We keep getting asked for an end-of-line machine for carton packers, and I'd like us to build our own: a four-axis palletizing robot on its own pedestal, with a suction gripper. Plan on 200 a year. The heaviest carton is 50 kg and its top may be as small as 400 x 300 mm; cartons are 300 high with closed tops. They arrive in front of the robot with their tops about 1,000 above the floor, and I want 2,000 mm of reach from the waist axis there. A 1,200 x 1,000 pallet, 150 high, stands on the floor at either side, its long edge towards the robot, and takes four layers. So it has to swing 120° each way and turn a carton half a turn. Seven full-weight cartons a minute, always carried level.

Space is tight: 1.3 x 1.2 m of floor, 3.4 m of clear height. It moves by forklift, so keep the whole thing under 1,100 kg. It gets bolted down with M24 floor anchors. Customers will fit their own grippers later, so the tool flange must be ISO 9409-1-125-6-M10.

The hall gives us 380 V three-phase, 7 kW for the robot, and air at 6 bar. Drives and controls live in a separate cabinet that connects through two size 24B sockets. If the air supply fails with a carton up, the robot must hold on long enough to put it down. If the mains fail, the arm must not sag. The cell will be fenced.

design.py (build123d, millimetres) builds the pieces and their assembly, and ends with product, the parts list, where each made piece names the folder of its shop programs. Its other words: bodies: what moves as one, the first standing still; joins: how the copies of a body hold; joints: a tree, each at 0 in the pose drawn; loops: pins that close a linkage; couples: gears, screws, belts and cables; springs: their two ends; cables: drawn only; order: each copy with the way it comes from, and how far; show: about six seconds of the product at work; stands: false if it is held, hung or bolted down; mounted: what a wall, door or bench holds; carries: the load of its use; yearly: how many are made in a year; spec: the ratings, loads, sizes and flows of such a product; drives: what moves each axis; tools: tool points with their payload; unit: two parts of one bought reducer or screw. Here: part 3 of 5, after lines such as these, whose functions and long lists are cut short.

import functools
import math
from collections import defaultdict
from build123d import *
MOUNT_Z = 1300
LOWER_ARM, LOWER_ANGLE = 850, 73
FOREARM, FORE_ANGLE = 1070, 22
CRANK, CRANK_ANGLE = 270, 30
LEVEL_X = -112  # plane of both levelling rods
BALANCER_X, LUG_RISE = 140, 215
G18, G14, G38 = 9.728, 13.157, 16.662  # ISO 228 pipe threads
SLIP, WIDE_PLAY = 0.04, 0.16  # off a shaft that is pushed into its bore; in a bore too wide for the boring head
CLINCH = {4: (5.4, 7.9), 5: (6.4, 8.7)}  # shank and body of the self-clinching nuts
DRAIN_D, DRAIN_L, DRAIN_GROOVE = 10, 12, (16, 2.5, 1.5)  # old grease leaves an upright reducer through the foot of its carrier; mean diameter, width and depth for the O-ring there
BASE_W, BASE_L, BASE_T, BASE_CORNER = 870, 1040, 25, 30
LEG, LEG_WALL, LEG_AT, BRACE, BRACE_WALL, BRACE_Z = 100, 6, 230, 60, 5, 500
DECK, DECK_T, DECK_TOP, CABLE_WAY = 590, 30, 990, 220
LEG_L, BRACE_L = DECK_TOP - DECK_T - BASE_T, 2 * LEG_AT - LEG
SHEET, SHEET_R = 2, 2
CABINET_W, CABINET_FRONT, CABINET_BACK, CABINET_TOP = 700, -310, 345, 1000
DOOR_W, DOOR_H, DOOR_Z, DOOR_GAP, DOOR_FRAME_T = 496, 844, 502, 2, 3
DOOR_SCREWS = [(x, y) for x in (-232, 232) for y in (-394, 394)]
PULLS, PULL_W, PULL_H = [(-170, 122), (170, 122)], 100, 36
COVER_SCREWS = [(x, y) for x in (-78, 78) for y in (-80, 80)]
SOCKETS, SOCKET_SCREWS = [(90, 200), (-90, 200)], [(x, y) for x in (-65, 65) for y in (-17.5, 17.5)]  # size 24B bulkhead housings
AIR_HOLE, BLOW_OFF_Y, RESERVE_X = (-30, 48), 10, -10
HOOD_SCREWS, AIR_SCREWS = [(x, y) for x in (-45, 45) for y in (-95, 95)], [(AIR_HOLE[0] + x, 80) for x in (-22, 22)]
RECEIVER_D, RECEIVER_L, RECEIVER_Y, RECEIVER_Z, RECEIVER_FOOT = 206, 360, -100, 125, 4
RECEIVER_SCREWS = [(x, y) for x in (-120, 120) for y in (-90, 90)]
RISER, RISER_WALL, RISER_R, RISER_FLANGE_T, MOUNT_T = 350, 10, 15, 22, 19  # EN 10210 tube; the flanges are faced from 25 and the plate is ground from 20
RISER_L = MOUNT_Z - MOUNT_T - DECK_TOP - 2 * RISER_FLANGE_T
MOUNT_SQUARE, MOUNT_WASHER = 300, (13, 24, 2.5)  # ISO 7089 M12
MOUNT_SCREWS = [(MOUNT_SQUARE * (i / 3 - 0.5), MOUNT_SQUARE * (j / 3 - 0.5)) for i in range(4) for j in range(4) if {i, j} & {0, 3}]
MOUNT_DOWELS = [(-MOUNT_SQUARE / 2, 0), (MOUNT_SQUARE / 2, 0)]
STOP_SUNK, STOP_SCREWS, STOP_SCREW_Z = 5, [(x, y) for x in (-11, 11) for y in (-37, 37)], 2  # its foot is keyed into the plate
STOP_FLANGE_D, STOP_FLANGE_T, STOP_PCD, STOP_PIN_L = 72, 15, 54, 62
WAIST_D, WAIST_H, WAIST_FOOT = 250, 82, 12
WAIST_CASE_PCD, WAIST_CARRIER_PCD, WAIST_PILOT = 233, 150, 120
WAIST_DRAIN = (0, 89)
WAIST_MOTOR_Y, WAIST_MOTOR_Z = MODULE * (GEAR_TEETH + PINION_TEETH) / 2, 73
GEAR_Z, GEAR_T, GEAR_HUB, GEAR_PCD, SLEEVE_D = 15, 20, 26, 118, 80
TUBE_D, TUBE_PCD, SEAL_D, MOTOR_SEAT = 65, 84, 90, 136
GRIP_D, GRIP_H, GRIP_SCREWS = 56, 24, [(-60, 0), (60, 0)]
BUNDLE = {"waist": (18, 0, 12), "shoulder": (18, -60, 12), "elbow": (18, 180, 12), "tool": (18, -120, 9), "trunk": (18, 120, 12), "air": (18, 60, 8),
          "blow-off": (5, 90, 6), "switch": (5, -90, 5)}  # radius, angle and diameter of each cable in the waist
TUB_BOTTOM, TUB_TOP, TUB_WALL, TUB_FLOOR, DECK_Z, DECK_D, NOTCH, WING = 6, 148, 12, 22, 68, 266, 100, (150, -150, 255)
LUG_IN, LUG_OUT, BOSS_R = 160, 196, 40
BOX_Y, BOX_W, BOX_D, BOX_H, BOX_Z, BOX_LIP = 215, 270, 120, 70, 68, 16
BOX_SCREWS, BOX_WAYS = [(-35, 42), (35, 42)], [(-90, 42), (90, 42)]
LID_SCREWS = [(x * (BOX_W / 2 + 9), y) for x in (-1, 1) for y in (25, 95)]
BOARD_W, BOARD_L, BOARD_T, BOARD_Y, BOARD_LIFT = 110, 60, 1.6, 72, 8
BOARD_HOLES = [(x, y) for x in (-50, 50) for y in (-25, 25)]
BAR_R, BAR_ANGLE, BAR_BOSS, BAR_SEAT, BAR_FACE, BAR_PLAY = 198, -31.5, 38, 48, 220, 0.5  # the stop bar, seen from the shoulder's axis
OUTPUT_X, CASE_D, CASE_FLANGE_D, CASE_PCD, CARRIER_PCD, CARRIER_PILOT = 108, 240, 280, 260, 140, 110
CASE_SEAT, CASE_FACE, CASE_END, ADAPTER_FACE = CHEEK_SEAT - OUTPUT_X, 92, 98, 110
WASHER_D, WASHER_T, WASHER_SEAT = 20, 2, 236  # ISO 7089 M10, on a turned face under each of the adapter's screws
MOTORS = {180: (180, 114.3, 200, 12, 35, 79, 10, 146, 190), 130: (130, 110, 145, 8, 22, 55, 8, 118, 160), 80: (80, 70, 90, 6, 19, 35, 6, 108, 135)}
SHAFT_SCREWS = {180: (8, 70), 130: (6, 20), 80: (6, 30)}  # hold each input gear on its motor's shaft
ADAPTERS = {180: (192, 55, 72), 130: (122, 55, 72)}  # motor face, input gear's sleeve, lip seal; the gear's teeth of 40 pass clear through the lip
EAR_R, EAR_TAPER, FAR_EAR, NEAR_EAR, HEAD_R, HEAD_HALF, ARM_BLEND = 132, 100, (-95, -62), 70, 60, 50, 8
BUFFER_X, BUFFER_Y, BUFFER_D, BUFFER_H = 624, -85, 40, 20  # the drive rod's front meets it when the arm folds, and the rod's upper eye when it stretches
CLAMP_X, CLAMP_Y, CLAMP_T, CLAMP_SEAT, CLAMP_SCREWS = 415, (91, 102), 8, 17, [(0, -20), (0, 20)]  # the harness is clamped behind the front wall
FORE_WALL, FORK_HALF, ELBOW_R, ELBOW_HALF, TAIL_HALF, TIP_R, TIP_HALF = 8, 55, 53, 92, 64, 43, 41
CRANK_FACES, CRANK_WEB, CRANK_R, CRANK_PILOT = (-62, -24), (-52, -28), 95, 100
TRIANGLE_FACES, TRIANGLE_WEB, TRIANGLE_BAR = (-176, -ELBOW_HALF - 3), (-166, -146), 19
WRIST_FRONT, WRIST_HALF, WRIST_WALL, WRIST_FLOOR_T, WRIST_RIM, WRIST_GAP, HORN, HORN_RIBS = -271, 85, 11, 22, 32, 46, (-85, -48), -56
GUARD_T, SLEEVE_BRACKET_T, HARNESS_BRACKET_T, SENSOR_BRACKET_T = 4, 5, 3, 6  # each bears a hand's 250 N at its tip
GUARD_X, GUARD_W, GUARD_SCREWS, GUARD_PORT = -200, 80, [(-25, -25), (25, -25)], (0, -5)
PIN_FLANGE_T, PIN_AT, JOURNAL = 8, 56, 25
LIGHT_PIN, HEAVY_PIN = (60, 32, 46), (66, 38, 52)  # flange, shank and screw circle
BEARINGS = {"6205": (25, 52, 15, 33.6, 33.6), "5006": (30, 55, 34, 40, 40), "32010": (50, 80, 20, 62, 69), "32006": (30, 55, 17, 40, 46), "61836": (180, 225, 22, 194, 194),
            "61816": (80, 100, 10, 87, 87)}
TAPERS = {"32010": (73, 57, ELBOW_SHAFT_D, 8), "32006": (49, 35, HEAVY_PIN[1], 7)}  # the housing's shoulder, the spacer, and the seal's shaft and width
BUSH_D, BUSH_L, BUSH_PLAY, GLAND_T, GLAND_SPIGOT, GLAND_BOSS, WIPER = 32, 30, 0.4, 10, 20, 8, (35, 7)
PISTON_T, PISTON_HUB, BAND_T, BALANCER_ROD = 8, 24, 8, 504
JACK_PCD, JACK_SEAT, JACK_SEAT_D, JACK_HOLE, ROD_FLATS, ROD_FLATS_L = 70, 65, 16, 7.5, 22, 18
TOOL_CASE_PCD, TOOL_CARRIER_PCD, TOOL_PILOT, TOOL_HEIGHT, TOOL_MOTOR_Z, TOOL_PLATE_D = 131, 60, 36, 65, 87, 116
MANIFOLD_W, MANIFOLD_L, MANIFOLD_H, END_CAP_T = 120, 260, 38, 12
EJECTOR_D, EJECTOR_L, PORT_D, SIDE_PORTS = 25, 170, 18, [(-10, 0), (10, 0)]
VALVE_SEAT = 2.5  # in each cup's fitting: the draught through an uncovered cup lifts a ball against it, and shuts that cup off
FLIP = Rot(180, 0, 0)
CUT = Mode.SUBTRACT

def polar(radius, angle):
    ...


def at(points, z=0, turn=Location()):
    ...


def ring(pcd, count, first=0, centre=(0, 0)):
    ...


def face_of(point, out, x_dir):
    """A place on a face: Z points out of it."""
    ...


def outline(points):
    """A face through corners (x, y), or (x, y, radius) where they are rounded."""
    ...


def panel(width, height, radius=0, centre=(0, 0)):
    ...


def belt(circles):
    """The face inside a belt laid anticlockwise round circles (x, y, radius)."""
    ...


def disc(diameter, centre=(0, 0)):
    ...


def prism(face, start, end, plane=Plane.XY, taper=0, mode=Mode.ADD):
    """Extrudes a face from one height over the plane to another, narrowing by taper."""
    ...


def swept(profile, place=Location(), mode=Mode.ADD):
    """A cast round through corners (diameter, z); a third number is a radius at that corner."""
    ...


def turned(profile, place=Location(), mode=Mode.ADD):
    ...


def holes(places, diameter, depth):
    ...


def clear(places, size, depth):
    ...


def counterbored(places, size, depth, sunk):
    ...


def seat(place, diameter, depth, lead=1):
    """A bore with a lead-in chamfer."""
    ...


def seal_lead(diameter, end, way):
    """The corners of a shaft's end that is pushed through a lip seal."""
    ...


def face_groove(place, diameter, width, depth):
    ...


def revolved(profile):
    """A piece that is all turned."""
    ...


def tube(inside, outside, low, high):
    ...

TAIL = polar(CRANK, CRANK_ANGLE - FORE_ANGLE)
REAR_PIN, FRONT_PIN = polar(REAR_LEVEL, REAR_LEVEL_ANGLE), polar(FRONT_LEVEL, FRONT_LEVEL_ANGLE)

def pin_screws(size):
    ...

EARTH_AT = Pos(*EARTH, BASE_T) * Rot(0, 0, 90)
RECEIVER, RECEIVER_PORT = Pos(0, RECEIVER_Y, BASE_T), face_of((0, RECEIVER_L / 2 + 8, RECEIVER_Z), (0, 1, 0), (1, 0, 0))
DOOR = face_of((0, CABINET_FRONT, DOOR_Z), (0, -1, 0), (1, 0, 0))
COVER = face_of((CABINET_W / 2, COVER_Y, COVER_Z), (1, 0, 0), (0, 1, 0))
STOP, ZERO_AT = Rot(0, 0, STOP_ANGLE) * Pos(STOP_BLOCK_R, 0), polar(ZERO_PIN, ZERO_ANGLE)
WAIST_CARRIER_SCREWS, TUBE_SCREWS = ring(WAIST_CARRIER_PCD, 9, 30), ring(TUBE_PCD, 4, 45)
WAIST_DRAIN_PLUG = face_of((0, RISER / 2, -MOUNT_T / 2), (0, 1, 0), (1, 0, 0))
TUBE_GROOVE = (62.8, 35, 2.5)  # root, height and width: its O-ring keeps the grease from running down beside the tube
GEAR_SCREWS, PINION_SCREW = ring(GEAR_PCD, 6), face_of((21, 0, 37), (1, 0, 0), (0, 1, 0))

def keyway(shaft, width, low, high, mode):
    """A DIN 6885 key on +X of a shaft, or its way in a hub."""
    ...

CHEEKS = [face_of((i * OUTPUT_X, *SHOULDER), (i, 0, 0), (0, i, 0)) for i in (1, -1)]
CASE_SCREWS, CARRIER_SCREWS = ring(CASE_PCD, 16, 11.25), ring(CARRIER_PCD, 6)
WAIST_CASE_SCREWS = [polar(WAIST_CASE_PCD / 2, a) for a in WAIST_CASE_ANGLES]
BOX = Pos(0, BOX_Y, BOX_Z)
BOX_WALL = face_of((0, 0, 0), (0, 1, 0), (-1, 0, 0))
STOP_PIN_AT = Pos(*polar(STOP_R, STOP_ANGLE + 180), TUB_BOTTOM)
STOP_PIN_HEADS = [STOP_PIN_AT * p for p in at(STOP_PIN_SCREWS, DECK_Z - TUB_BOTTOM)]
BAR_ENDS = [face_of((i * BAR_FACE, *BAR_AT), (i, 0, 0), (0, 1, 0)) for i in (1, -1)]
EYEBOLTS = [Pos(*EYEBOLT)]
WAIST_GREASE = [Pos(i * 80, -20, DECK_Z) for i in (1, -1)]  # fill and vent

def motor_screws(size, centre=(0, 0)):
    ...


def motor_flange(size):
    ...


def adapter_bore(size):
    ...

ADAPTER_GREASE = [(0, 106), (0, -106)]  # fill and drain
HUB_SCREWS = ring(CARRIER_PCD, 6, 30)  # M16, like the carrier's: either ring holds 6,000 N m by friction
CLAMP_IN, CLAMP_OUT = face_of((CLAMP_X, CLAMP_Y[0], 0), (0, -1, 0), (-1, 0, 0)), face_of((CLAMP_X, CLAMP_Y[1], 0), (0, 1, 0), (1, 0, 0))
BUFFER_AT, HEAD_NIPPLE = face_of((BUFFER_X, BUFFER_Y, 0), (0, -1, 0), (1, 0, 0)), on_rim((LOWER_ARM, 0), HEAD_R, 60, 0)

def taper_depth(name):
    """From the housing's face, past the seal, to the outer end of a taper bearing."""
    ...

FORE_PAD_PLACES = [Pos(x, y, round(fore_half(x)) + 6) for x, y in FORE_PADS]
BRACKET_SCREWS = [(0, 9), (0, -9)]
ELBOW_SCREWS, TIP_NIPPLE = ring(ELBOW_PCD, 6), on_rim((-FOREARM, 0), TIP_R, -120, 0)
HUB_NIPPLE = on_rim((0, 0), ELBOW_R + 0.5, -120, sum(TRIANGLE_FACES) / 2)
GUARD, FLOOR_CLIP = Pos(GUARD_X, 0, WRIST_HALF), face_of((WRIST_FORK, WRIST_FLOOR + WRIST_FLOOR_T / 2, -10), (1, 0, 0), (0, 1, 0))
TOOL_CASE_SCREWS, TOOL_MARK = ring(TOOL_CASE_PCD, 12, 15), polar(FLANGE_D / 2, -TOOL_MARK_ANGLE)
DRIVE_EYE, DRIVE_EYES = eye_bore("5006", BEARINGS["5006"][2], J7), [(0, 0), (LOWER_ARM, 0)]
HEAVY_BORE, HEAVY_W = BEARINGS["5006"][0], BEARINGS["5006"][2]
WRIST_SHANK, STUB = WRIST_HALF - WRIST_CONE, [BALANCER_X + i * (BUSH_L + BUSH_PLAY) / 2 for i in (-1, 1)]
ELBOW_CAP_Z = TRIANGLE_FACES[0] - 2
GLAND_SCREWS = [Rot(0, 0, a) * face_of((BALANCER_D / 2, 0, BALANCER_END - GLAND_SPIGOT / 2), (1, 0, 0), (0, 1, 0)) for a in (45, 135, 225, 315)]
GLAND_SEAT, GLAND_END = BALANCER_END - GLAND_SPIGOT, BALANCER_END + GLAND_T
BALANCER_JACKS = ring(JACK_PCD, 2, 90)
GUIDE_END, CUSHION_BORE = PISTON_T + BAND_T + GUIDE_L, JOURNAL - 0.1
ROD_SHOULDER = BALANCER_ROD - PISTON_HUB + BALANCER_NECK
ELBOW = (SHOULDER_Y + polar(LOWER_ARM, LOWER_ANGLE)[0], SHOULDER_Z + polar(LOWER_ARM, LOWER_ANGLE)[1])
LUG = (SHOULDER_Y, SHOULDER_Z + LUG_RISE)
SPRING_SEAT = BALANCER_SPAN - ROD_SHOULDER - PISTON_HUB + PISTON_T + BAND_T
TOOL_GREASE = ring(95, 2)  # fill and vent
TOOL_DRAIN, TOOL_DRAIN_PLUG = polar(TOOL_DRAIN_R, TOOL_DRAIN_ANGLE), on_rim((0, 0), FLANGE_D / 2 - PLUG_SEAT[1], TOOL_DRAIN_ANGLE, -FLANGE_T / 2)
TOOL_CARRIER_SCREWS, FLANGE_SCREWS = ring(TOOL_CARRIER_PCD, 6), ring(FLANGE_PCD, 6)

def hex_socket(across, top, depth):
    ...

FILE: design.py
def make_countersunk_screw(length):
    with BuildPart() as screw:
        turned([(0, -length), (10, -length, 1), (10, -6.2), (22.4, 0), (0, 0)])
        hex_socket(6, 0, 4.4)
    return screw.part


def make_clinch_nut(size):
    shank, body = CLINCH[size]
    return revolved([(size, -0.9), (shank, -0.9), (shank, 0), (body, 0), (body, 2), (size, 2)])


def make_dowel(diameter, length):
    return revolved([(0, 0), (diameter, 0, 0.6), (diameter, length, 0.6), (0, length)])


def make_balancer_bush():
    return revolved([(*corner, 0.5) for corner in tube(JOURNAL + 0.06, BUSH_D + 0.04, -BUSH_L / 2, BUSH_L / 2)])


def make_set_screw():
    with BuildPart() as screw:
        turned([(0, -6), (6, -6, 0.6), (6, 0), (0, 0)])
        hex_socket(3, 0, 2.5)
    return screw.part


def make_plug(thread, head, high):
    with BuildPart() as plug:
        turned([(0, -8), (thread, -8, 0.6), (thread, 0), (head, 0), (head, high, 1), (0, high)])
        hex_socket(thread / 2, high, 4)
    return plug.part


def make_fitting(thread, body, length, bore):
    """A hollow air fitting or silencer."""
    return revolved([(bore, -9), (thread, -9, 0.6), (thread, 0), (body, 0), (body, length, 2), (bore, length)])


def middle_rib(name, race, half):
    """Between its two rows of rollers, the 5006 has a rib that locates it both ways."""
    middle = BEARINGS[name][2] / 2
    return [(race, middle - half), (race - 4, middle - half), (race - 4, middle + half), (race, middle + half)] if name == "5006" else []


def make_inner_ring(name):
    bore, _, width, small, large = BEARINGS[name]
    return revolved([(bore, 0), (small, 0), *middle_rib(name, small, 2.1), (large, width), (bore, width)])


def make_outer_ring(name):
    _, outside, width, small, large = BEARINGS[name]
    return revolved([(small + 0.1, 0), (outside, 0, 0.3), (outside, width, 0.3), (large + 0.1, width), *middle_rib(name, small + 0.1, 2)[::-1]])


def make_circlip(bore):
    groove, lug = bore + 3, {52: 6.7, 55: 6.8}[bore]
    with BuildPart() as clip:
        turned(tube(bore - 5, groove, 0, 2))
        prism((disc(groove) - disc(groove - 2 * lug)).intersect(panel(20, 26, centre=(-bore / 2, 0))).face(), 0, 2)
        prism(panel(16, 12, centre=(-bore / 2, 0)), 0, 2, mode=CUT)
        holes(at([polar((groove - lug - 1) / 2, 180 + i * 22) for i in (1, -1)], 2), 2.5, 2)
    return clip.part


def make_lip_seal(shaft, outside, width):
    return revolved([(shaft, 0), (outside, 0, 0.5), (outside, width), (outside - 4, width), (outside - 4, 2), (shaft + 4, 2), (shaft + 4, width - 2), (shaft, width - 2)])


def make_pivot_seal(name):
    return make_lip_seal(TAPERS[name][2] - SLIP, BEARINGS[name][1], TAPERS[name][3])


def make_o_ring(bore, cord):
    with BuildPart() as o_ring:
        Torus((bore + cord) / 2, cord / 2)
    return o_ring.part


MOTOR_FLANGE_T = {180: 18, 130: 12, 80: 8}
LARGE_PLUGS = {"Power plug": (28, 1.5), "Encoder plug": (20, 1.5)}  # thread and pitch
PLUG_MOUTHS = {"Power plug": (36, 48), "Encoder plug": (32, 54)}  # reach and height of their elbows
PLUGS = {180: LARGE_PLUGS, 130: LARGE_PLUGS, 80: {"Small power plug": (12, 1), "Small encoder plug": (12, 1)}}


def motor_sockets(size):
    """Where the power and the encoder plug sit on a motor's -Y side."""
    body, whole = MOTORS[size][7:]
    if size == 80:
        return [face_of((-15, -46, z), (-1, 0, 0), (0, 1, 0)) for z in (98, 120)]
    return [face_of((0, -out, z), (0, -1, 0), (1, 0, 0)) for out, z in ((size / 2 + size / 9, 0.68 * body), (0.24 * size + 8, (body + whole) / 2))]


def motor_rooms(size):
    """Diameter and ends of a motor's rotor, brake and encoder."""
    body, whole = MOTORS[size][7:]
    return (0.55 * size, MOTOR_FLANGE_T[size] + 6, 0.6 * body), (0.7 * size, 0.68 * body, 0.92 * body), (0.34 * size, body + 4, whole - 8)


def make_motor(size):
    _, pilot, _, screw, shaft, _, _, body, whole = MOTORS[size]
    thick, cover, housing = MOTOR_FLANGE_T[size], 0.86 * body, 0.97 * size - screw * (size < 180)
    with BuildPart() as motor:
        prism(motor_flange(size), 0, cover)
        for x, y in motor_screws(size):
            prism(belt([(x, y, 0.95 * screw), (1.5 * x, 1.5 * y, 3.6 * screw)]), thick, cover, mode=CUT)
        for turn in range(0, 360, 90):
            for x in (-0.19 * size, 0.19 * size):  # cooling flutes
                prism(Rot(0, 0, turn) * panel(size / 14, size / 18, centre=(x, size / 2)), thick + 4, cover - 4, mode=CUT)
        turned([(0, cover), (housing, cover), (housing, body, 2), (0.48 * size, body), (0.46 * size, whole, 3), (0, whole)])
        for heads, d in ((at(ring(0.84 * housing, 4, 45), body), size / 18), (at(ring(0.36 * size, 4, 45), whole), size / 30)):  # the sunk screws of the rear cover and of the encoder's cap
            for head in heads:
                face_groove(head, d, 1, 2)
            holes(heads, d / 2, 2)
        prism(disc(pilot - SLIP), -3, 0)
        for socket, (d, _), foot in zip(motor_sockets(size), PLUGS[size].values(), (size / 9 + 1, 12)):
            if size == 80:
                prism(panel(30, 38, 1, (0, -36)), socket.position.Z - 8, socket.position.Z + 8)
            else:
                turned([(0, -foot), (d + 6, -foot), (d + 6, 0), (0, 0)], socket)
            turned([(0, 0), (d, 0), (d, 10, 1), (0, 10)], socket)
        holes([Pos(0, 0, whole - 6)], shaft + 0.2, whole)
        for (diameter, low, high), gap in zip(motor_rooms(size), (1, 0, 0)):
            prism(disc(diameter + gap), low - gap, high + gap, mode=CUT)
        clear(at(motor_screws(size), thick), screw, thick)
    return motor.part


def make_rotor(size):
    shaft, length, key, _, whole = MOTORS[size][4:]
    diameter, low, high = motor_rooms(size)[0]
    with BuildPart() as rotor:
        turned([(0, -length), (shaft - SLIP, -length, 1), (shaft - SLIP, low), (diameter, low), (diameter, high), (shaft, high), (shaft, whole - 10), (0, whole - 10)])
        keyway(shaft, key - SLIP, 3 - length, -14, Mode.ADD)
        holes([Pos(0, 0, -length) * FLIP], SHAFT_SCREWS[size][0], 24)
    return rotor.part


def make_motor_part(size, which):
    """The holding brake (1) or the encoder (2) inside a motor."""
    diameter, low, high = motor_rooms(size)[which]
    return revolved(tube(MOTORS[size][4] + 0.4, diameter, low, high))


def elbow_plug(piece, barrel, neck, grip):
    reach, height = PLUG_MOUTHS[piece]
    with BuildPart() as plug:
        turned(barrel)
        turned([(0, 0), (neck, 0), (neck, reach - 6), (grip, reach), (0, reach)], face_of((0, 0, height), (0, -1, 0), (1, 0, 0)))
    return plug.part


def make_power_plug():
    return elbow_plug("Power plug", [(28, 0), (38, 0, 1), (38, 20, 1), (32, 20), (32, 66, 5), (0, 66), (0, 11), (28, 11)], 28, 20)


def make_encoder_plug():
    return elbow_plug("Encoder plug", [(20, 0), (29, 0, 1), (29, 18, 1), (25, 18), (25, 71, 5), (0, 71), (0, 11), (20, 11)], 21, 14)


def make_small_plug():
    return revolved([(12, 0), (15, 0, 0.5), (15, 24), (11, 30), (0, 30), (0, 11), (12, 11)])


def make_waist_case():
    with BuildPart() as case:
        d, low = WAIST_D - SLIP, WAIST_FOOT - WAIST_H
        turned([(200.4, low), (d, low, 1), (d, 0, 0.5), (218.8, 0), (218.8, -2), (212.2, -2), (212.2, 0), (200.4, 0), (200.4, -34.8), (210.4, -34.8), (210.4, -45.2), (200.4, -45.2)])
        clear(at(WAIST_CASE_SCREWS), 10, WAIST_H)
    return case.part


def make_waist_carrier():
    with BuildPart() as carrier:
        turned([(TUBE_D + 1, -WAIST_H - 4, 1.5), (WAIST_PILOT - SLIP, -WAIST_H - 4, 0.5), (WAIST_PILOT - SLIP, -WAIST_H), (200, -WAIST_H), (200, -45), (210, -45), (210, -35), (200, -35), (200, -2),
                (SLEEVE_D + 0.2, -2), (SLEEVE_D + 0.2, -48.2), (TUBE_D + 1, -48.2)])
        holes(at(WAIST_CARRIER_SCREWS, -WAIST_H, FLIP), 12, 34)
        holes(at([WAIST_DRAIN]), DRAIN_D, WAIST_H)  # the grease's way down between the cycloid discs
    return carrier.part


def make_waist_sleeve():
    with BuildPart() as sleeve:
        top = GEAR_Z + GEAR_HUB + BEARINGS["61816"][2]
        turned([(68, -48), (SLEEVE_D, -48), (SLEEVE_D, 1), (136, 1), (136, GEAR_Z), (SLEEVE_D, GEAR_Z), (SLEEVE_D, top, 1), (68, top)])
        holes(at(GEAR_SCREWS, GEAR_Z), 6, GEAR_Z - 1)
    return sleeve.part


def make_arm_case():
    with BuildPart() as case:
        d = CASE_D - SLIP
        turned([(200.4, 4), (d, 4, 1), (d, CASE_SEAT), (CASE_FLANGE_D, CASE_SEAT), (CASE_FLANGE_D, CASE_FACE), (d, CASE_FACE), (d, 93.3), (236, 93.3), (236, 96.7), (d, 96.7), (d, CASE_END),
                (200.4, CASE_END), (200.4, 50.2), (210.4, 50.2), (210.4, 39.8), (200.4, 39.8)])
        clear(at(CASE_SCREWS, CASE_FACE), 10, CASE_FACE - CASE_SEAT)
    return case.part


def make_arm_carrier():
    with BuildPart() as carrier:
        turned([(CARRIER_PILOT, 0, 0.5), (200, 0), (200, 40), (210, 40), (210, 50), (200, 50), (200, CASE_END), (40.2, CASE_END), (40.2, 54.8), (0, 54.8), (0, 6), (CARRIER_PILOT, 6)])
        counterbored(at(CARRIER_SCREWS, CASE_END), 16, CASE_END, 18)
    return carrier.part


def input_gear_sizes(size):
    """The motor's face, the sleeve, the toothed stem, and where that stem ends and begins."""
    return (TOOL_MOTOR_Z, 30, 20, 28, 48) if size == 80 else (*ADAPTERS[size][:2], 40, 55, CASE_END + 3)


def make_input_gear(size):
    """A reducer's input gear, whose sleeve takes the motor's keyed shaft."""
    (shaft, length, key), screw = MOTORS[size][4:7], SHAFT_SCREWS[size][0]
    face, sleeve, stem, low, step = input_gear_sizes(size)
    with BuildPart() as gear:
        turned([(0, low), (stem, low, 1), (stem, step), *seal_lead(sleeve, step, 1), (sleeve, face - 4), (0, face - 4)])
        seat(Pos(0, 0, face - 4), shaft, length - 4, 0.5)
        keyway(shaft, key, face - length, face, CUT)
        counterbored([Pos(0, 0, low) * FLIP], screw, face - low, screw + 1)
    return gear.part


def make_tool_case():
    with BuildPart() as case:
        turned([(90.4, 10.5), (112, 10.5, 1), (112, 44), (145, 44), (145, TOOL_HEIGHT - 6), (105 - SLIP, TOOL_HEIGHT - 6), (105 - SLIP, 64, 0.5), (90.4, 64), (90.4, 40.2), (98.4, 40.2), (98.4, 31.8), (90.4, 31.8)])
        clear(at(TOOL_CASE_SCREWS, TOOL_HEIGHT - 6), 6, 15)
    return case.part


def make_tool_carrier():
    with BuildPart() as carrier:
        turned([(TOOL_PILOT, 0, 0.5), (110, 0), (110, 10), (90, 10), (90, 32), (98, 32), (98, 40), (90, 40), (90, 63), (30.2, 63), (30.2, 47.8), (20.2, 47.8), (20.2, 27.8), (0, 27.8), (0, 5), (TOOL_PILOT, 5)])
        holes(at(TOOL_CARRIER_SCREWS, 0, FLIP), 10, 22)
        holes(at([TOOL_DRAIN], 0, FLIP), 8, TOOL_HEIGHT)  # the grease's way down between the cycloid discs
    return carrier.part


def make_eyebolt():
    with BuildPart() as eyebolt:
        turned([(0, -27), (16, -27, 1), (16, 0), (35, 0), (35, 6), (22, 14), (0, 14)])
        with Locations(Pos(0, 0, 34) * Rot(0, 90, 0)):
            Torus(24.5, 7)
    return eyebolt.part


def make_buffer():
    return revolved([(0, -13), (8, -13, 0.8), (8, 0), (BUFFER_D, 0), (BUFFER_D, BUFFER_H, 2), (0, BUFFER_H)])


def make_grease_nipple():
    with BuildPart() as nipple:
        turned([(0, -5.5), (6, -5.5, 0.6), (6, 0), (4.8, 0), (4.8, 6), (6.5, 7.5), (6.5, 8.5), (4, 10), (0, 10)])
        prism(Face(Wire.make_polygon(ring(8, 6))), 0, 3)
    return nipple.part


def make_pull():
    with BuildPart() as pull:
        prism(panel(PULL_W + 12, PULL_H + 14, 5), 0, 4, taper=20)
        prism(panel(PULL_W - 0.2, PULL_H - 0.2, 2), 0, -22)
        for i in (1, -1):  # barbs
            prism(outline([(i * (PULL_H / 2 - 1), -SHEET), (i * (PULL_H / 2 + 0.4), -SHEET), (i * (PULL_H / 2 - 1), -12)]), -15, 15, Plane.YZ)
        prism(panel(PULL_W - 3, PULL_H - 3, 1), -1, -20.5, mode=CUT)
        prism(panel(PULL_W - 16, PULL_H - 12, 4, (0, -3)), 4, -1, mode=CUT)
    return pull.part


def make_socket():
    with BuildPart() as socket:
        prism(panel(142, 46, 4), 0, 5)
        prism(panel(118, 43, 6), 5, 28)
        prism(panel(108, 34, 3), 0, -14)
        prism(outline([(-55, -18), (55, -18), (55, 18), (-48, 18), (-55, 11)]), 28, 10, mode=CUT)  # keyed by its corner
        clear(at(SOCKET_SCREWS, 5), 4, 5)
    return socket.part


def make_air_unit():
    with BuildPart() as unit:
        x, y = AIR_HOLE
        prism(panel(64, 62, 3, (x, y + 10)), 0, 3)
        prism(panel(56, 42, 5, (x, y)), 3, 70)
        for diameter, low, high in ((40, y - 100, y - 20), (28, y + 20, y + 55)):  # bowl and knob
            prism(disc(diameter, (x, 42)), -low, -high, Plane.XZ)
        holes([Pos(x, y, 70)], G14, 12)
        holes([Pos(x, y, 70)], 8, 70)
        holes([Pos(x, y + BLOW_OFF_Y, 12)], 6, 12)
        holes([Pos(x + RESERVE_X, y, 12)], 8, 12)
        clear(at(AIR_SCREWS, 3), 5, 3)
    return unit.part


def make_air_receiver():
    half, lying = RECEIVER_L / 2, face_of((0, 0, RECEIVER_Z), (0, 1, 0), (1, 0, 0))
    shell = lambda wall: [(0, wall - half), (RECEIVER_D - 2 * wall, wall - half, 70 - wall), (RECEIVER_D - 2 * wall, half - wall, 70 - wall), (0, half - wall)]
    with BuildPart() as receiver:
        swept(shell(0), lying)
        for x, y in RECEIVER_SCREWS[2:]:
            prism(panel(2 * x + 30, 30, 5, (0, y)), 0, RECEIVER_FOOT)
            prism(panel(140, RECEIVER_FOOT, centre=(0, y)), 0, RECEIVER_Z)
        prism(disc(30), 0, -10, Plane(RECEIVER_PORT))
        swept(shell(2.5), lying, CUT)
        holes([RECEIVER_PORT], G38, 12)
        clear(at(RECEIVER_SCREWS, RECEIVER_FOOT), 8, RECEIVER_FOOT)
    return receiver.part


def make_grommet():
    return revolved([(25, -2), (36, -2, 0.5), (36, 0), (30, 0), (30, SHEET), (36, SHEET), (36, SHEET + 2, 0.5), (25, SHEET + 2)])


def make_cord_grip():
    with BuildPart() as grip:
        turned([(0, -4), (GRIP_D + 5, -4, 1.5), (GRIP_D + 5, 0), (GRIP_D, 0), (GRIP_D, SHEET), (GRIP_D + 8, SHEET), (GRIP_D + 8, 8, 1), (0, 8)])
        for radius, angle, diameter in BUNDLE.values():
            holes([Pos(*polar(radius, angle), 8)], diameter, 12)
    return grip.part


def make_earth_lug():
    with BuildPart() as lug:
        prism(belt([(0, 0, 6), (16, 0, 3)]), 0, 1)
        prism(disc(6, (0, 3)), 12, 22, Plane.YZ)
        holes([Pos(0, 0, 1)], 6.4, 1)
    return lug.part


def make_hole_plug():
    return revolved([(0, 0), (36, 0), (36, -7), (39, -7), (41, -SHEET), (40, -SHEET), (40, 0), (46, 0), (44, 2), (0, 2)])


SLEEVE_OD, BRAID_OD, LINES_OD, LANE_R = 34, 25, 15, 6.5  # the harness in its loose outer sleeve, in its close braid inside the arms, and the gripper's three lines
CLAMPS = {SLEEVE_OD: "Cable clamp", BRAID_OD: "Cable clamp 25", LINES_OD: "Cable clamp 15"}


def clip_ring(size):
    return Pos(0, -size / 2 - 11, size / 2 + 3)


def make_cable_clamp(size):
    _, y, z = clip_ring(size).position
    with BuildPart() as clip:
        prism(disc(size + 6, (y, z)), -9, 9, Plane.YZ)
        prism(panel(18, 8 - y, centre=(0, 4 + y / 2)), 0, 2)
        prism(disc(size + 0.2, (y, z)), -9, 9, Plane.YZ, mode=CUT)
        clear([Pos(0, 0, 2)], 5, 2)
    return clip.part


def make_ejector():
    """About the middle of the manifold, with its supply end on +Z; it draws through its neck."""
    inlet, d = MANIFOLD_L / 2, EJECTOR_D - SLIP
    with BuildPart() as ejector:
        turned([(8, inlet - EJECTOR_L), (d, inlet - EJECTOR_L, 0.5), (d, -20), (19, -16), (19, 16), (d, 20), (d, inlet, 1), (8, inlet)])
        prism(disc(8), -15, 15, Plane.XZ, mode=CUT)
    return ejector.part


def make_vacuum_switch():
    with BuildPart() as switch:
        turned([(3, -8), (G18, -8, 0.6), (G18, 0), (16, 0), (16, 38, 1), (10, 38), (10, 56, 1), (0, 56), (0, 4), (3, 4)])
    return switch.part


def make_check_valve():
    """Drawn shut."""
    return revolved([(4, -8), (G18, -8, 0.6), (G18, 0), (16, 0), (16, 30, 2), (6, 30), (6, 14), (0, 14), (0, 10), (4, 10)])


def make_cup_fitting():  # drawn open, without its ball
    with BuildPart() as fitting:
        turned([(0, 8), (G18, 8, 0.6), (G18, 0), (12, 0), (12, -6), (17, -6), (17, -14), (9, -14), (9, -22), (0, -22)])
        prism(Face(Wire.make_polygon(ring(16, 6))), 0, -6)
        holes([Pos(0, 0, 8)], VALVE_SEAT, 30)
        holes([Pos(0, 0, 4)], 5, 30)
    return fitting.part


def make_suction_cup():
    with BuildPart() as cup:
        with BuildSketch(Plane.XZ):
            with BuildLine():
                Spline((9, -14), (9, -19), (10, -24), (14, -28.5), (16.5, -32), (12.5, -36.5), (14, -39), (17, -42.5), (13, -47), (15, -50.5), (18, -54))
                Polyline((18, -54), (16, -54), (9.5, -47), (14.5, -42.5), (9, -36.5), (14, -32.5), (4.5, -25), (4.5, -14), (9, -14))
            make_face()
        revolve(axis=Axis.Z)
    return cup.part


# ================================================================ where each piece goes, in the order of assembly
PLACES, BODIES, JOINS, SCREW_KINDS = defaultdict(list), defaultdict(list), [], {}
CIRCLIPS = {52: "Circlip", 55: "Circlip 55"}
X, Y, Z = Vector(1, 0, 0), Vector(0, 1, 0), Vector(0, 0, 1)


def link(origin, angle):
    return Pos(0, *origin) * Location(Plane.YZ) * Rot(0, 0, angle)


def step(origin, offset):
    return origin[0] + offset[0], origin[1] + offset[1]


def out_of(place):
    return Plane(place).z_dir


def fit(piece, body, *places):
    """Sets copies of a piece on a body, and gives their names."""
    names = [f"{piece}-{len(PLACES[piece]) + k + 1}" for k in range(len(places))]
    PLACES[piece] += places
    BODIES[body] += names
    return names


def put(names, way=None, travel=60, **more):
    return [{"put": names, **({"from": [round(v, 4) for v in way], "travel": travel} if way else {}), **more}]


def group(name, steps, way, travel, **more):
    return [{"group": name, "steps": steps}, *put(["@" + name], way, travel, **more)]


def from_the_rear(steps, rise):
    """These copies come in through the pedestal's open back, and then rise to their place."""
    return [{"put": s["put"], "path": [[0, 0, -rise], [0, 800, 0]]} for s in steps]


def join(kind, names, *others):
    JOINS.extend([name, other, kind] for name in names for other in others)
    return names


def screwed(piece, body, places, travel):
    """Steps that bring copies in along their own axes, all of one direction together."""
    ways = defaultdict(list)
    for place in places:
        ways[tuple(round(v, 4) + 0 for v in out_of(place))] += fit(piece, body, place)
    return [s for way, names in ways.items() for s in put(names, way, travel)]


def screws(size, length, body, frame, points=None, z=0, turn=Location(), head="Screw"):
    piece = f"{head} M{size}x{length}"
    SCREW_KINDS[piece] = {"Screw": "ISO4762", "Button screw": "ISO7380", "Countersunk screw": "ISO10642"}[head] + f" M{size}x{length}"
    return screwed(piece, body, frame if points is None else [frame * p for p in at(points, z, turn)], length + 2)


def buttons(size, length, body, frame, points=None, z=0):
    return screws(size, length, body, frame, points, z, head="Button screw")


def nuts(size, body, sheet, places, thickness=SHEET):
    """Self-clinching nuts, pressed into a sheet from behind these places."""
    steps = screwed(f"Clinch nut M{size}", body, [p * Pos(0, 0, -thickness) * FLIP for p in places], 5)
    join("press", [name for s in steps for name in s["put"]], sheet)
    return steps


def stretched(piece, body, place, host):
    return join("press", fit(piece, body, place), host)  # an O-ring is only stretched into its groove


def end_screw(body, place):
    return screws(10, 25, body, [place], head="Countersunk screw")


def bearing(name, place, inner_body, outer_body, housing=None, shaft=None):
    inner, outer = fit(f"Bearing {name} inner", inner_body, place), fit(f"Bearing {name} outer", outer_body, place)
    join("press", outer, *[housing] * bool(housing))
    join("press", inner, *[shaft] * bool(shaft))
    return inner + outer


def taper_pair(name, frame, low, high, inner_body, outer_body, housing, spacer):
    """Two taper bearings, their spacer and their seals. The cups are pressed in, and the cones wait for a shaft that slides through.
    The seals' lips point outward: they keep dirt out, and lift to let air and old grease escape when the pivot is greased."""
    ends, width = [frame * Pos(0, 0, low) * FLIP, frame * Pos(0, 0, high)], BEARINGS[name][2]
    far, near = (put(bearing(name, end * Pos(0, 0, -taper_depth(name) - width), inner_body, outer_body, housing), out_of(end), width + 15) for end in ends)
    steps = far + put(fit(spacer, inner_body, frame * Pos(0, 0, (low + high) / 2)), out_of(frame), high - low) + near
    return steps + [s for end in ends for s in put(join("press", fit(f"Pivot seal {TAPERS[name][2]}", outer_body, end * Pos(0, 0, -TAPERS[name][3])), housing), out_of(end), 12)]


def eye_steps(name, count, place, pin_body, body, eye):
    """Bearings side by side in a rod's eye, and their circlip."""
    _, outside, width, *_ = BEARINGS[name]
    steps = [s for k in range(count) for s in put(bearing(name, place * Pos(0, 0, width * (k - count / 2)), pin_body, body, eye), out_of(place), 45)]
    return steps + put(fit(CIRCLIPS[outside], body, place * Pos(0, 0, width * count / 2)), out_of(place), 12)


def rod_steps(piece, body, frame, ends, eyes="Rod eye"):
    """A rod with its welded eyes; ends: the place of each eye, and the body of its pin."""
    pipe = fit(piece, body, frame)
    steps, later = put(pipe), []
    for place, pin_body in ends:
        eye = join("weld", fit(eyes, body, place), *pipe)
        steps += put(eye, -Plane(place).x_dir, 20)
        later += eye_steps("6205", 2, place, pin_body, body, eye[0])
    return steps + later


def flanged_pin_steps(pin, size, body, flange, travel):
    return put(fit(pin, body, flange), out_of(flange), travel) + screws(5, 12, body, flange, pin_screws(size), 3)


def cap_steps(cap, body, end):
    return put(fit(cap, body, end), out_of(end), 10) + end_screw(body, end * Pos(0, 0, 8))


def pin_steps(body, pivot, pin="Link pin", cap="Pin cap", size=LIGHT_PIN, width=30):
    """An overhung pin through its boss and a rod's eye; Z of the pivot points to the flange."""
    return flanged_pin_steps(pin, size, body, pivot * Pos(0, 0, PIN_AT), 80) + cap_steps(cap, body, pivot * Pos(0, 0, -width / 2) * FLIP)


def clip_steps(body, place, length, size=SLEEVE_OD):
    return put(fit(CLAMPS[size], body, place), out_of(place), 20) + buttons(5, length, body, [place * Pos(0, 0, 2)])


def drain_steps(body, frame, port, plug):
    return put(fit("O-ring 14", body, frame * Pos(*port, -DRAIN_GROOVE[2] / 2)), Z, 10) + screwed("Grease plug", body, [frame * plug], 14)


def by_way_of(steps, frame, *moves):
    """These copies leave their place by straight moves in a frame."""
    path = [[round(v, 2) + 0 for v in (frame * Pos(move)).position - frame.position] for move in moves]
    return [{"put": s["put"], "path": path} if "put" in s else s for s in steps]


def motor_unit(size, body, rotor_body, place, key=0):
    inside = [name for part in ("Motor", "Brake", "Encoder") for name in fit(f"{part} {size}", body, place)]
    return inside + fit(f"Rotor {size}", rotor_body, place * Rot(0, 0, key))


def geared_motor(name, size, body, frame, place, key=0):
    """A motor with its reducer's input gear bolted on, ready to go in."""
    rotor, (screw, length) = f"{name.lower()} rotor", SHAFT_SCREWS[size]
    steps = put(motor_unit(size, body, rotor, place, key)) + put(fit(f"{name} input gear", rotor, frame), -out_of(frame), 85)
    return steps + screws(screw, length, rotor, [frame * Pos(0, 0, input_gear_sizes(size)[3] + screw + 1) * FLIP])


def motor_steps(size, body, place, length, plug_turns=(0, 0)):
    """A motor's screws and plugs."""
    steps = screws(MOTORS[size][3], length, body, place, motor_screws(size), MOTOR_FLANGE_T[size])
    for piece, socket, turn in zip(PLUGS[size], motor_sockets(size), plug_turns):
        steps += screwed(piece, body, [place * socket * Rot(0, 0, turn)], 14)
    return steps


def pedestal_steps():
    base = fit("Base plate", "frame", Location())
    legs = join("weld", fit("Leg", "frame", *at(ring(2 * math.sqrt(2) * LEG_AT, 4, 45), BASE_T)), *base)
    steps = put(base) + put(legs, Z, 50)
    for k in range(4):
        place = Rot(0, 0, 90 * k) * face_of((BRACE_L / 2, LEG_AT, BRACE_Z if k == 2 else LEG_L - BRACE), (-1, 0, 0), (0, 1, 0))
        steps += put(join("weld", fit("Brace", "frame", place), legs[k], legs[(k + 1) % 4]), Z, 600)
    steps += put(join("weld", fit("Deck", "frame", Pos(0, 0, DECK_TOP - DECK_T)), *legs), Z, 50)
    steps += put(fit("Earth lug", "frame", EARTH_AT), Z, 15) + put(fit("Toothed washer", "frame", EARTH_AT * Pos(0, 0, 1)), Z, 15) + screws(6, 12, "frame", [EARTH_AT * Pos(0, 0, 1.7)])
    skin = join("weld", fit("Skin", "frame", Location()), *base)
    cabinet = put(skin) + put(join("weld", fit("Door frame", "frame", DOOR * Pos(0, 0, -SHEET - DOOR_FRAME_T)), *skin), Y, 30)
    cabinet += nuts(4, "frame", "Skin-1", [COVER * p for p in at(COVER_SCREWS)]) + nuts(5, "frame", "Door frame-1", [DOOR * p for p in at(DOOR_SCREWS, -SHEET)], DOOR_FRAME_T)
    cabinet += put(join("weld", fit("Top sheet", "frame", Pos(0, 0, CABINET_TOP - SHEET)), *skin), Z, 30)
    steps += group("cabinet", cabinet, Z, CABINET_TOP)
    pipe = fit("Riser tube", "frame", Pos(0, 0, DECK_TOP + RISER_FLANGE_T))
    low, high = join("weld", fit("Riser flange", "frame", Pos(0, 0, DECK_TOP), Pos(0, 0, DECK_TOP + RISER_FLANGE_T + RISER_L)), *pipe)
    steps += group("riser", put(pipe) + put([low], -Z, 30) + put([high], Z, 30), Z, 40)
    steps += from_the_rear(screws(12, 50, "frame", Location(), MOUNT_SCREWS, DECK_TOP - DECK_T, FLIP), 220)
    mount = Pos(0, 0, MOUNT_Z)
    steps += put(join("press", fit("Dowel", "frame", *at(MOUNT_DOWELS, MOUNT_Z - MOUNT_T - 14)), high), Z, 25)
    steps += put(fit("Mounting plate", "frame", mount), Z, 30) + screwed("Washer M12", "frame", [mount * p for p in at(MOUNT_SCREWS)], 10) + screws(12, 40, "frame", mount, MOUNT_SCREWS, MOUNT_WASHER[2])
    steps += put(fit("Stop block", "frame", mount * STOP), Z, 20) + screws(12, 20, "frame", mount * STOP, STOP_SCREWS, STOP_SCREW_Z)
    steps += drain_steps("frame", mount, WAIST_DRAIN, WAIST_DRAIN_PLUG)
    return steps + put(fit("Zero pin", "frame", mount * Pos(*ZERO_AT) * FLIP), Z, 20)

def waist_steps():
    gear = TURRET * Pos(0, 0, GEAR_Z)
    reducer = put(fit("Waist reducer case", "turret", TURRET) + fit("Waist reducer carrier", "frame", TURRET) + fit("Waist reducer sleeve", "centre gear", TURRET))
    reducer += put(fit("Centre gear", "centre gear", gear), Z, 45) + screws(6, 25, "centre gear", gear, GEAR_SCREWS, GEAR_T - 7)
    reducer += put(bearing("61816", gear * Pos(0, 0, GEAR_HUB), "centre gear", "turret", "Turret-1", "Waist reducer sleeve-1"), Z, 15)
    reducer += put(fit("O-ring 213", "turret", TURRET * Pos(0, 0, -1)), Z, 60)  # inside the circle of screws
    turret = put(fit("Turret", "turret", TURRET)) + group("waist reducer", reducer, -Z, 70)
    turret += screws(10, 90, "turret", TURRET, WAIST_CASE_SCREWS, WAIST_FOOT - WAIST_H, FLIP)
    tip = TURRET * STOP_PIN_AT * Pos(0, 0, -STOP_PIN_L) * FLIP
    stop = put(fit("Stop pin", "turret", TURRET * STOP_PIN_AT)) + put(fit("Stop pad", "turret", tip * Pos(0, 0, 2)), -Z, 70) + cap_steps("Stop cap", "turret", tip)
    turret += group("stop", stop, -Z, 100) + by_way_of(screws(10, 60, "turret", [TURRET * p for p in STOP_PIN_HEADS], head="Countersunk screw"), TURRET, (0, 0, 200), (0, 200, 0))
    turret += put(fit("Zero pin", "turret", TURRET * Pos(*ZERO_AT, TUB_BOTTOM)), -Z, 30)
    turret += screwed("Eyebolt", "turret", [TURRET * p for p in EYEBOLTS], 30) + screwed("Grease plug", "turret", [TURRET * p for p in WAIST_GREASE], 12)
    turret += put(join("press", fit("Waist seal", "turret", TURRET * Pos(0, 0, DECK_Z) * FLIP), "Turret-1"), Z, 15)
    under = Pos(0, 0, MOUNT_Z - MOUNT_T)
    steps = group("turret", turret, Z, 80) + from_the_rear(screws(12, 50, "frame", under, WAIST_CARRIER_SCREWS, 0, FLIP), 560)
    pipe = put(fit("Cable tube", "frame", under)) + put(stretched("O-ring 62", "frame", under * Pos(0, 0, TUBE_GROOVE[1]), "Cable tube-1"), Z, 155)
    steps += [{"group": "cable tube", "steps": pipe}] + from_the_rear(put(["@cable tube"]) + screws(6, 20, "frame", under, TUBE_SCREWS, -8, FLIP), 660)
    deck = TURRET * Pos(0, 0, DECK_Z)
    grip = put(fit("Grip bracket", "turret", deck)) + put(join("snap", fit("Cord grip", "turret", deck * Pos(0, 0, GRIP_H)), "Grip bracket-1"), Z, 15)
    steps += group("cord grip", grip, Z, 60) + screws(6, 12, "turret", deck, GRIP_SCREWS, SHEET)
    pinion = TURRET * Pos(0, WAIST_MOTOR_Y, GEAR_Z - 1) * Rot(0, 0, 90)
    motor = put(motor_unit(130, "turret", "waist rotor", WAIST_MOTOR)) + put(fit("Waist pinion", "waist rotor", pinion), -Z, 55)
    motor += screwed("Set screw", "waist rotor", [pinion * PINION_SCREW * Pos(0, 0, -1)], 10)
    return steps + group("waist motor", motor, Z, 160) + motor_steps(130, "turret", WAIST_MOTOR, 25, (-90, 45))


def stop_bar_steps():
    middle = TURRET * BAR_ENDS[0] * Pos(0, 0, -BAR_FACE)
    steps = put(fit("Bar pad", "turret", middle), Vector(0, 0.8, 0.6), 320) + put(fit("Stop bar", "turret", middle), X, 2 * BAR_FACE + 10)
    return steps + [s for end in BAR_ENDS for s in cap_steps("Pin cap", "turret", TURRET * end * Pos(0, 0, -2))]


def junction_box_steps():
    box, board = TURRET * BOX, TURRET * BOX * Pos(0, BOARD_Y)
    inside = put(fit("Junction box", "turret", box)) + put(join("press", fit("Standoff", "turret", *[board * p for p in at(BOARD_HOLES)]), "Junction box-1"), -Z, 12)
    inside += nuts(4, "turret", "Junction box-1", [box * p for p in at(LID_SCREWS, BOX_H)])
    inside += put(join("snap", fit("Grommet", "turret", *[box * BOX_WALL * p for p in at(BOX_WAYS)]), "Junction box-1"), -Y, 10)
    steps = group("junction box", inside, Y, 30) + screws(6, 16, "turret", box * BOX_WALL, BOX_SCREWS, SHEET)
    steps += put(fit("Encoder board", "turret", board * Pos(0, 0, BOARD_LIFT)), Z, 70) + screws(3, 6, "turret", board, BOARD_HOLES, BOARD_LIFT + BOARD_T)
    return steps + put(fit("Box lid", "turret", box * Pos(0, 0, BOX_H)), Z, 20) + buttons(4, 8, "turret", box, LID_SCREWS, BOX_H + SHEET)


def arm_drive_steps(name, size, side, output, body, screw):
    """A reducer pushed in through a cheek, with its adapter and motor."""
    way, motor, case = out_of(side), side * Pos(0, 0, ADAPTERS[size][0]), fit(f"{name} reducer case", "turret", side)
    steps = put(case + fit(f"{name} reducer carrier", body, output), way, 130) + screws(16, 120, body, output, CARRIER_SCREWS, CASE_END - 18)
    steps += put(stretched("O-ring 235", "turret", side * Pos(0, 0, 95), *case), way, 100)
    cover = fit(f"{name} adapter", "turret", side)
    steps += put(cover, way, 100) + screwed("Washer M10", "turret", [side * p for p in at(CASE_SCREWS, ADAPTER_FACE - WASHER_T)], 10)
    steps += screws(10, 60, "turret", side, CASE_SCREWS, ADAPTER_FACE) + screwed("Grease plug", "turret", [side * p for p in at(ADAPTER_GREASE, ADAPTER_FACE)], 12)
    steps += put(join("press", fit(f"{name} seal", "turret", side * Pos(0, 0, adapter_bore(size)[1][1]) * FLIP), *cover), way, 90)
    return steps + group(f"{name.lower()} motor", geared_motor(name, size, "turret", side, motor), way, 150) + motor_steps(size, "turret", motor, screw, (0, 45 * way.X))


def shoulder_steps():
    rear, drive = link(step(J2, REAR_PIN), LOWER_ANGLE) * Pos(0, 0, LEVEL_X), link(step(J2, polar(CRANK, CRANK_ANGLE)), LOWER_ANGLE)
    ends = [(rear * FLIP, "turret"), (rear * Pos(LOWER_ARM, 0) * Rot(0, 180, 0), "triangle")]
    steps = group("rear rod", rod_steps("Rear rod", "rear rod", rear, ends), Z, 100) + pin_steps("turret", link(step(J2, REAR_PIN), 0) * Pos(0, 0, LEVEL_X) * FLIP)
    rod = put(fit("Drive rod", "drive rod", drive))
    for eye, pin_body in zip(DRIVE_EYES, ("crank", "forearm")):
        rod += eye_steps("5006", 1, drive * Pos(*eye), pin_body, "drive rod", "Drive rod-1")
    crank = put(fit("Crank", "crank", CRANK_AT)) + group("drive rod", rod, X, 30) + pin_steps("crank", CRANK_AT * Pos(CRANK, 0) * FLIP, "Crank pin", "Crank cap", HEAVY_PIN, HEAVY_W)
    hub = put(fit("Crank hub", "crank", CRANK_AT)) + put(bearing("61836", CRANK_AT * Pos(0, 0, CRANK_FACES[0] - 22), "crank", "lower arm", "Lower arm-1", "Crank hub-1"), X, 35)
    arm = put(fit("Lower arm", "lower arm", LOWER_AT)) + taper_pair("32010", LOWER_AT * Pos(LOWER_ARM, 0), -HEAD_HALF, HEAD_HALF, "forearm", "lower arm", "Lower arm-1", "Elbow spacer")
    arm += screwed("Grease nipple", "lower arm", [LOWER_AT * HEAD_NIPPLE], 10) + screwed("Buffer", "lower arm", [LOWER_AT * BUFFER_AT], 20)
    clamp = put(fit("Clamp plate", "lower arm", LOWER_AT * CLAMP_IN)) + clip_steps("lower arm", ARM_CLIP, 8, BRAID_OD)
    arm += by_way_of(group("harness clamp", clamp, None, 0), LOWER_AT, (0, -20, -28), (-170, 0, 0), (0, -220, 0)) + buttons(5, 16, "lower arm", LOWER_AT * CLAMP_OUT, CLAMP_SCREWS)
    arm += group("crank", crank, -Plane(LOWER_AT * Rot(0, 0, 60)).x_dir, 300) + group("crank hub", hub, -X, 50) + screws(16, 60, "crank", CRANK_AT, HUB_SCREWS, CRANK_FACES[1])
    steps += group("lower arm", arm, Z, 420)
    steps += arm_drive_steps("Shoulder", 180, TURRET * CHEEKS[0], CRANK_AT * Pos(0, 0, OUTPUT_X), "lower arm", 35)
    return steps + arm_drive_steps("Elbow", 130, TURRET * CHEEKS[1], CRANK_AT * Pos(0, 0, -OUTPUT_X) * FLIP, "crank", 25)


def forearm_steps():
    arm = put(fit("Forearm", "forearm", FORE_AT)) + taper_pair("32006", FORE_AT * Pos(-FOREARM, 0), -TIP_HALF, TIP_HALF, "wrist", "forearm", "Forearm-1", "Wrist spacer")
    arm += screwed("Grease nipple", "forearm", [FORE_AT * TIP_NIPPLE], 10)
    near, far = (FORE_AT * place for place in FORE_PAD_PLACES)
    anchor = put(fit("Harness bracket", "forearm", near)) + nuts(5, "forearm", "Harness bracket-1", [ANCHOR_CLIP], HARNESS_BRACKET_T) + clip_steps("forearm", ANCHOR_CLIP, 8, BRAID_OD)
    arm += by_way_of(group("harness anchor", anchor, None, 0), FORE_AT, (0, 0, 2), (-45, -2, 0), (0, 0, 100)) + buttons(5, 10, "forearm", near, BRACKET_SCREWS, HARNESS_BRACKET_T)
    arm += put(fit("Sleeve bracket", "forearm", far), X, 20) + buttons(5, 12, "forearm", far, BRACKET_SCREWS, SLEEVE_BRACKET_T)
    steps = group("forearm", arm + clip_steps("forearm", FORE_CLIP, 8), Plane(LOWER_AT).x_dir, 220)
    steps += put(fit("Elbow shaft", "forearm", FORE_AT), X, 280) + screws(8, 20, "forearm", FORE_AT, ELBOW_SCREWS, ELBOW_HALF + 4) + put(fit("Elbow sleeve", "forearm", FORE_AT), -X, 130)
    sleeve = FORE_AT * Pos(*TAIL, -PIN_AT) * FLIP
    steps += flanged_pin_steps("Tail pin", HEAVY_PIN, "forearm", FORE_AT * Pos(*TAIL, PIN_AT), 125)
    steps += put(fit("Tail sleeve", "forearm", sleeve), -X, 55) + end_screw("forearm", sleeve * Pos(0, 0, PIN_FLANGE_T))
    triangle = put(fit("Triangle", "triangle", TRIANGLE_AT)) + taper_pair("32010", TRIANGLE_AT, *TRIANGLE_FACES, "forearm", "triangle", "Triangle-1", "Triangle spacer")
    triangle += screwed("Grease nipple", "triangle", [TRIANGLE_AT * HUB_NIPPLE], 10)
    cap = FORE_AT * Pos(0, 0, ELBOW_CAP_Z) * FLIP
    steps += group("triangle", triangle, -X, 95) + put(fit("Elbow cap", "forearm", cap), -X, 20) + end_screw("forearm", cap * Pos(0, 0, PIN_FLANGE_T))
    return steps + pin_steps("triangle", TRIANGLE_AT * Pos(*REAR_PIN, LEVEL_X) * FLIP)


def wrist_steps():
    drive = put(fit("Tool reducer case", "wrist", TOOL_AT) + fit("Tool reducer carrier", "tool", TOOL_AT))
    drive += put(fit("Wrist motor plate", "wrist", TOOL_AT), Z, 35)
    drive += put(join("press", fit("Tool seal", "wrist", TOOL_AT * Pos(0, 0, TOOL_MOTOR_Z - 5) * FLIP), "Wrist motor plate-1"), Z, 20)
    drive += screwed("Grease plug", "wrist", [TOOL_AT * p for p in at(TOOL_GREASE, TOOL_MOTOR_Z)], 12)
    wrist = put(fit("Wrist housing", "wrist", WRIST_AT)) + group("tool reducer", drive, -Z, 40) + screws(6, 35, "wrist", TOOL_AT, TOOL_CASE_SCREWS, 44, FLIP)
    wrist += group("tool motor", geared_motor("Tool", 80, "wrist", TOOL_AT, TOOL_MOTOR, 180), Z, 300) + motor_steps(80, "wrist", TOOL_MOTOR, 20)
    guard = WRIST_AT * GUARD
    wrist += put(fit("Wrist guard", "wrist", guard), X, 160) + buttons(5, 12, "wrist", guard, GUARD_SCREWS, GUARD_T) + screwed("Port plug", "wrist", [guard * Pos(*GUARD_PORT)], 12)
    wrist += clip_steps("wrist", WRIST_CLIP, 10) + clip_steps("wrist", WRIST_AT * FLOOR_CLIP, 8, LINES_OD)
    shaft, sleeve = WRIST_AT * Pos(0, 0, WRIST_HALF), WRIST_AT * Pos(0, 0, -WRIST_HALF) * FLIP
    steps = group("wrist", wrist, -Y, 120) + flanged_pin_steps("Wrist shaft", HEAVY_PIN, "wrist", shaft, 175)
    steps += put(fit("Wrist sleeve", "wrist", sleeve), -X, 60) + end_screw("wrist", sleeve * Pos(0, 0, PIN_FLANGE_T))
    upper = link(step(WRIST, FRONT_PIN), FORE_ANGLE) * Pos(0, 0, LEVEL_X)
    ends = [(upper, "wrist"), (upper * Pos(FOREARM, 0) * Rot(0, 180, 0), "triangle")]
    steps += group("upper rod", rod_steps("Upper rod", "upper rod", upper, ends, "Upper rod eye"), Z, 100)
    return steps + pin_steps("wrist", WRIST_AT * Pos(*FRONT_PIN, LEVEL_X)) + pin_steps("triangle", TRIANGLE_AT * Pos(*FRONT_PIN, LEVEL_X) * FLIP)


def balancer_steps():
    eyes = {}
    for body, origin, turn in (("balancer", ELBOW, 180), ("balancer rod", LUG, 0)):
        place = link(origin, BALANCER_ANGLE + turn) * Pos(0, 0, BALANCER_X)
        eye = fit("Balancer eye", body, place)
        eyes[body] = put(eye) + put(join("press", fit("Balancer bush", body, place), *eye), X, 35)
    up, pipe = out_of(PISTON_AT), fit("Balancer tube", "balancer", BALANCER_AT)
    gland = put(fit("Balancer gland", "balancer", BALANCER_AT))
    gland += put(join("press", fit("Balancer bush", "balancer", BALANCER_AT * Pos(0, 0, GLAND_END - WIPER[1] - BUSH_L / 2 - 0.5)), "Balancer gland-1"), -up, 45)
    gland += put(join("press", fit("Wiper", "balancer", BALANCER_AT * Pos(0, 0, GLAND_END) * FLIP), "Balancer gland-1"), -up, 12)
    piston = PISTON_AT * Pos(0, 0, ROD_SHOULDER + PISTON_HUB) * FLIP
    rod = put(fit("Piston rod", "balancer rod", PISTON_AT)) + put(fit("Piston", "balancer rod", piston), up, 30) + put(fit("Spring guide", "balancer rod", piston), -up, 530)
    rod += put(join("press", fit("Balancer cushion", "balancer rod", piston * Pos(0, 0, GUIDE_END)), "Piston rod-1"), -up, 330)
    rod += put(fit("Balancer spring", "balancer", BALANCER_AT * Pos(0, 0, SPRING_SEAT)), -up, 520)
    steps = put(pipe) + put(join("weld", fit("Balancer head", "balancer", BALANCER_AT), *pipe), up, 15) + group("top eye", eyes["balancer"], up, 25)
    steps += group("piston", rod, -up, 490) + group("gland", gland, -up, 80) + buttons(8, 16, "balancer", [BALANCER_AT * p for p in GLAND_SCREWS])
    steps += group("rod eye", eyes["balancer rod"], -up, 25)
    steps = group("balancer", steps, X, 110, turn={"at": [BALANCER_X, *ELBOW], "axis": [1, 0, 0], "angle": -12}) + cap_steps("Pin cap", "forearm", FORE_AT * Pos(0, 0, STUB[1]))
    flange = link(LUG, 0) * Pos(0, 0, LUG_OUT)
    steps += flanged_pin_steps("Balancer pin", LIGHT_PIN, "turret", flange, 80) + put(fit("Pin nut", "turret", link(LUG, 0) * Pos(0, 0, STUB[0]) * FLIP), -Y, 120)
    steps += screws(10, 90, "turret", [flange * Pos(0, 0, PIN_FLANGE_T)], head="Countersunk screw")
    return steps + screwed("Grease plug", "balancer", [BALANCER_AT * p for p in at(BALANCER_JACKS, JACK_SEAT, FLIP)], 12)
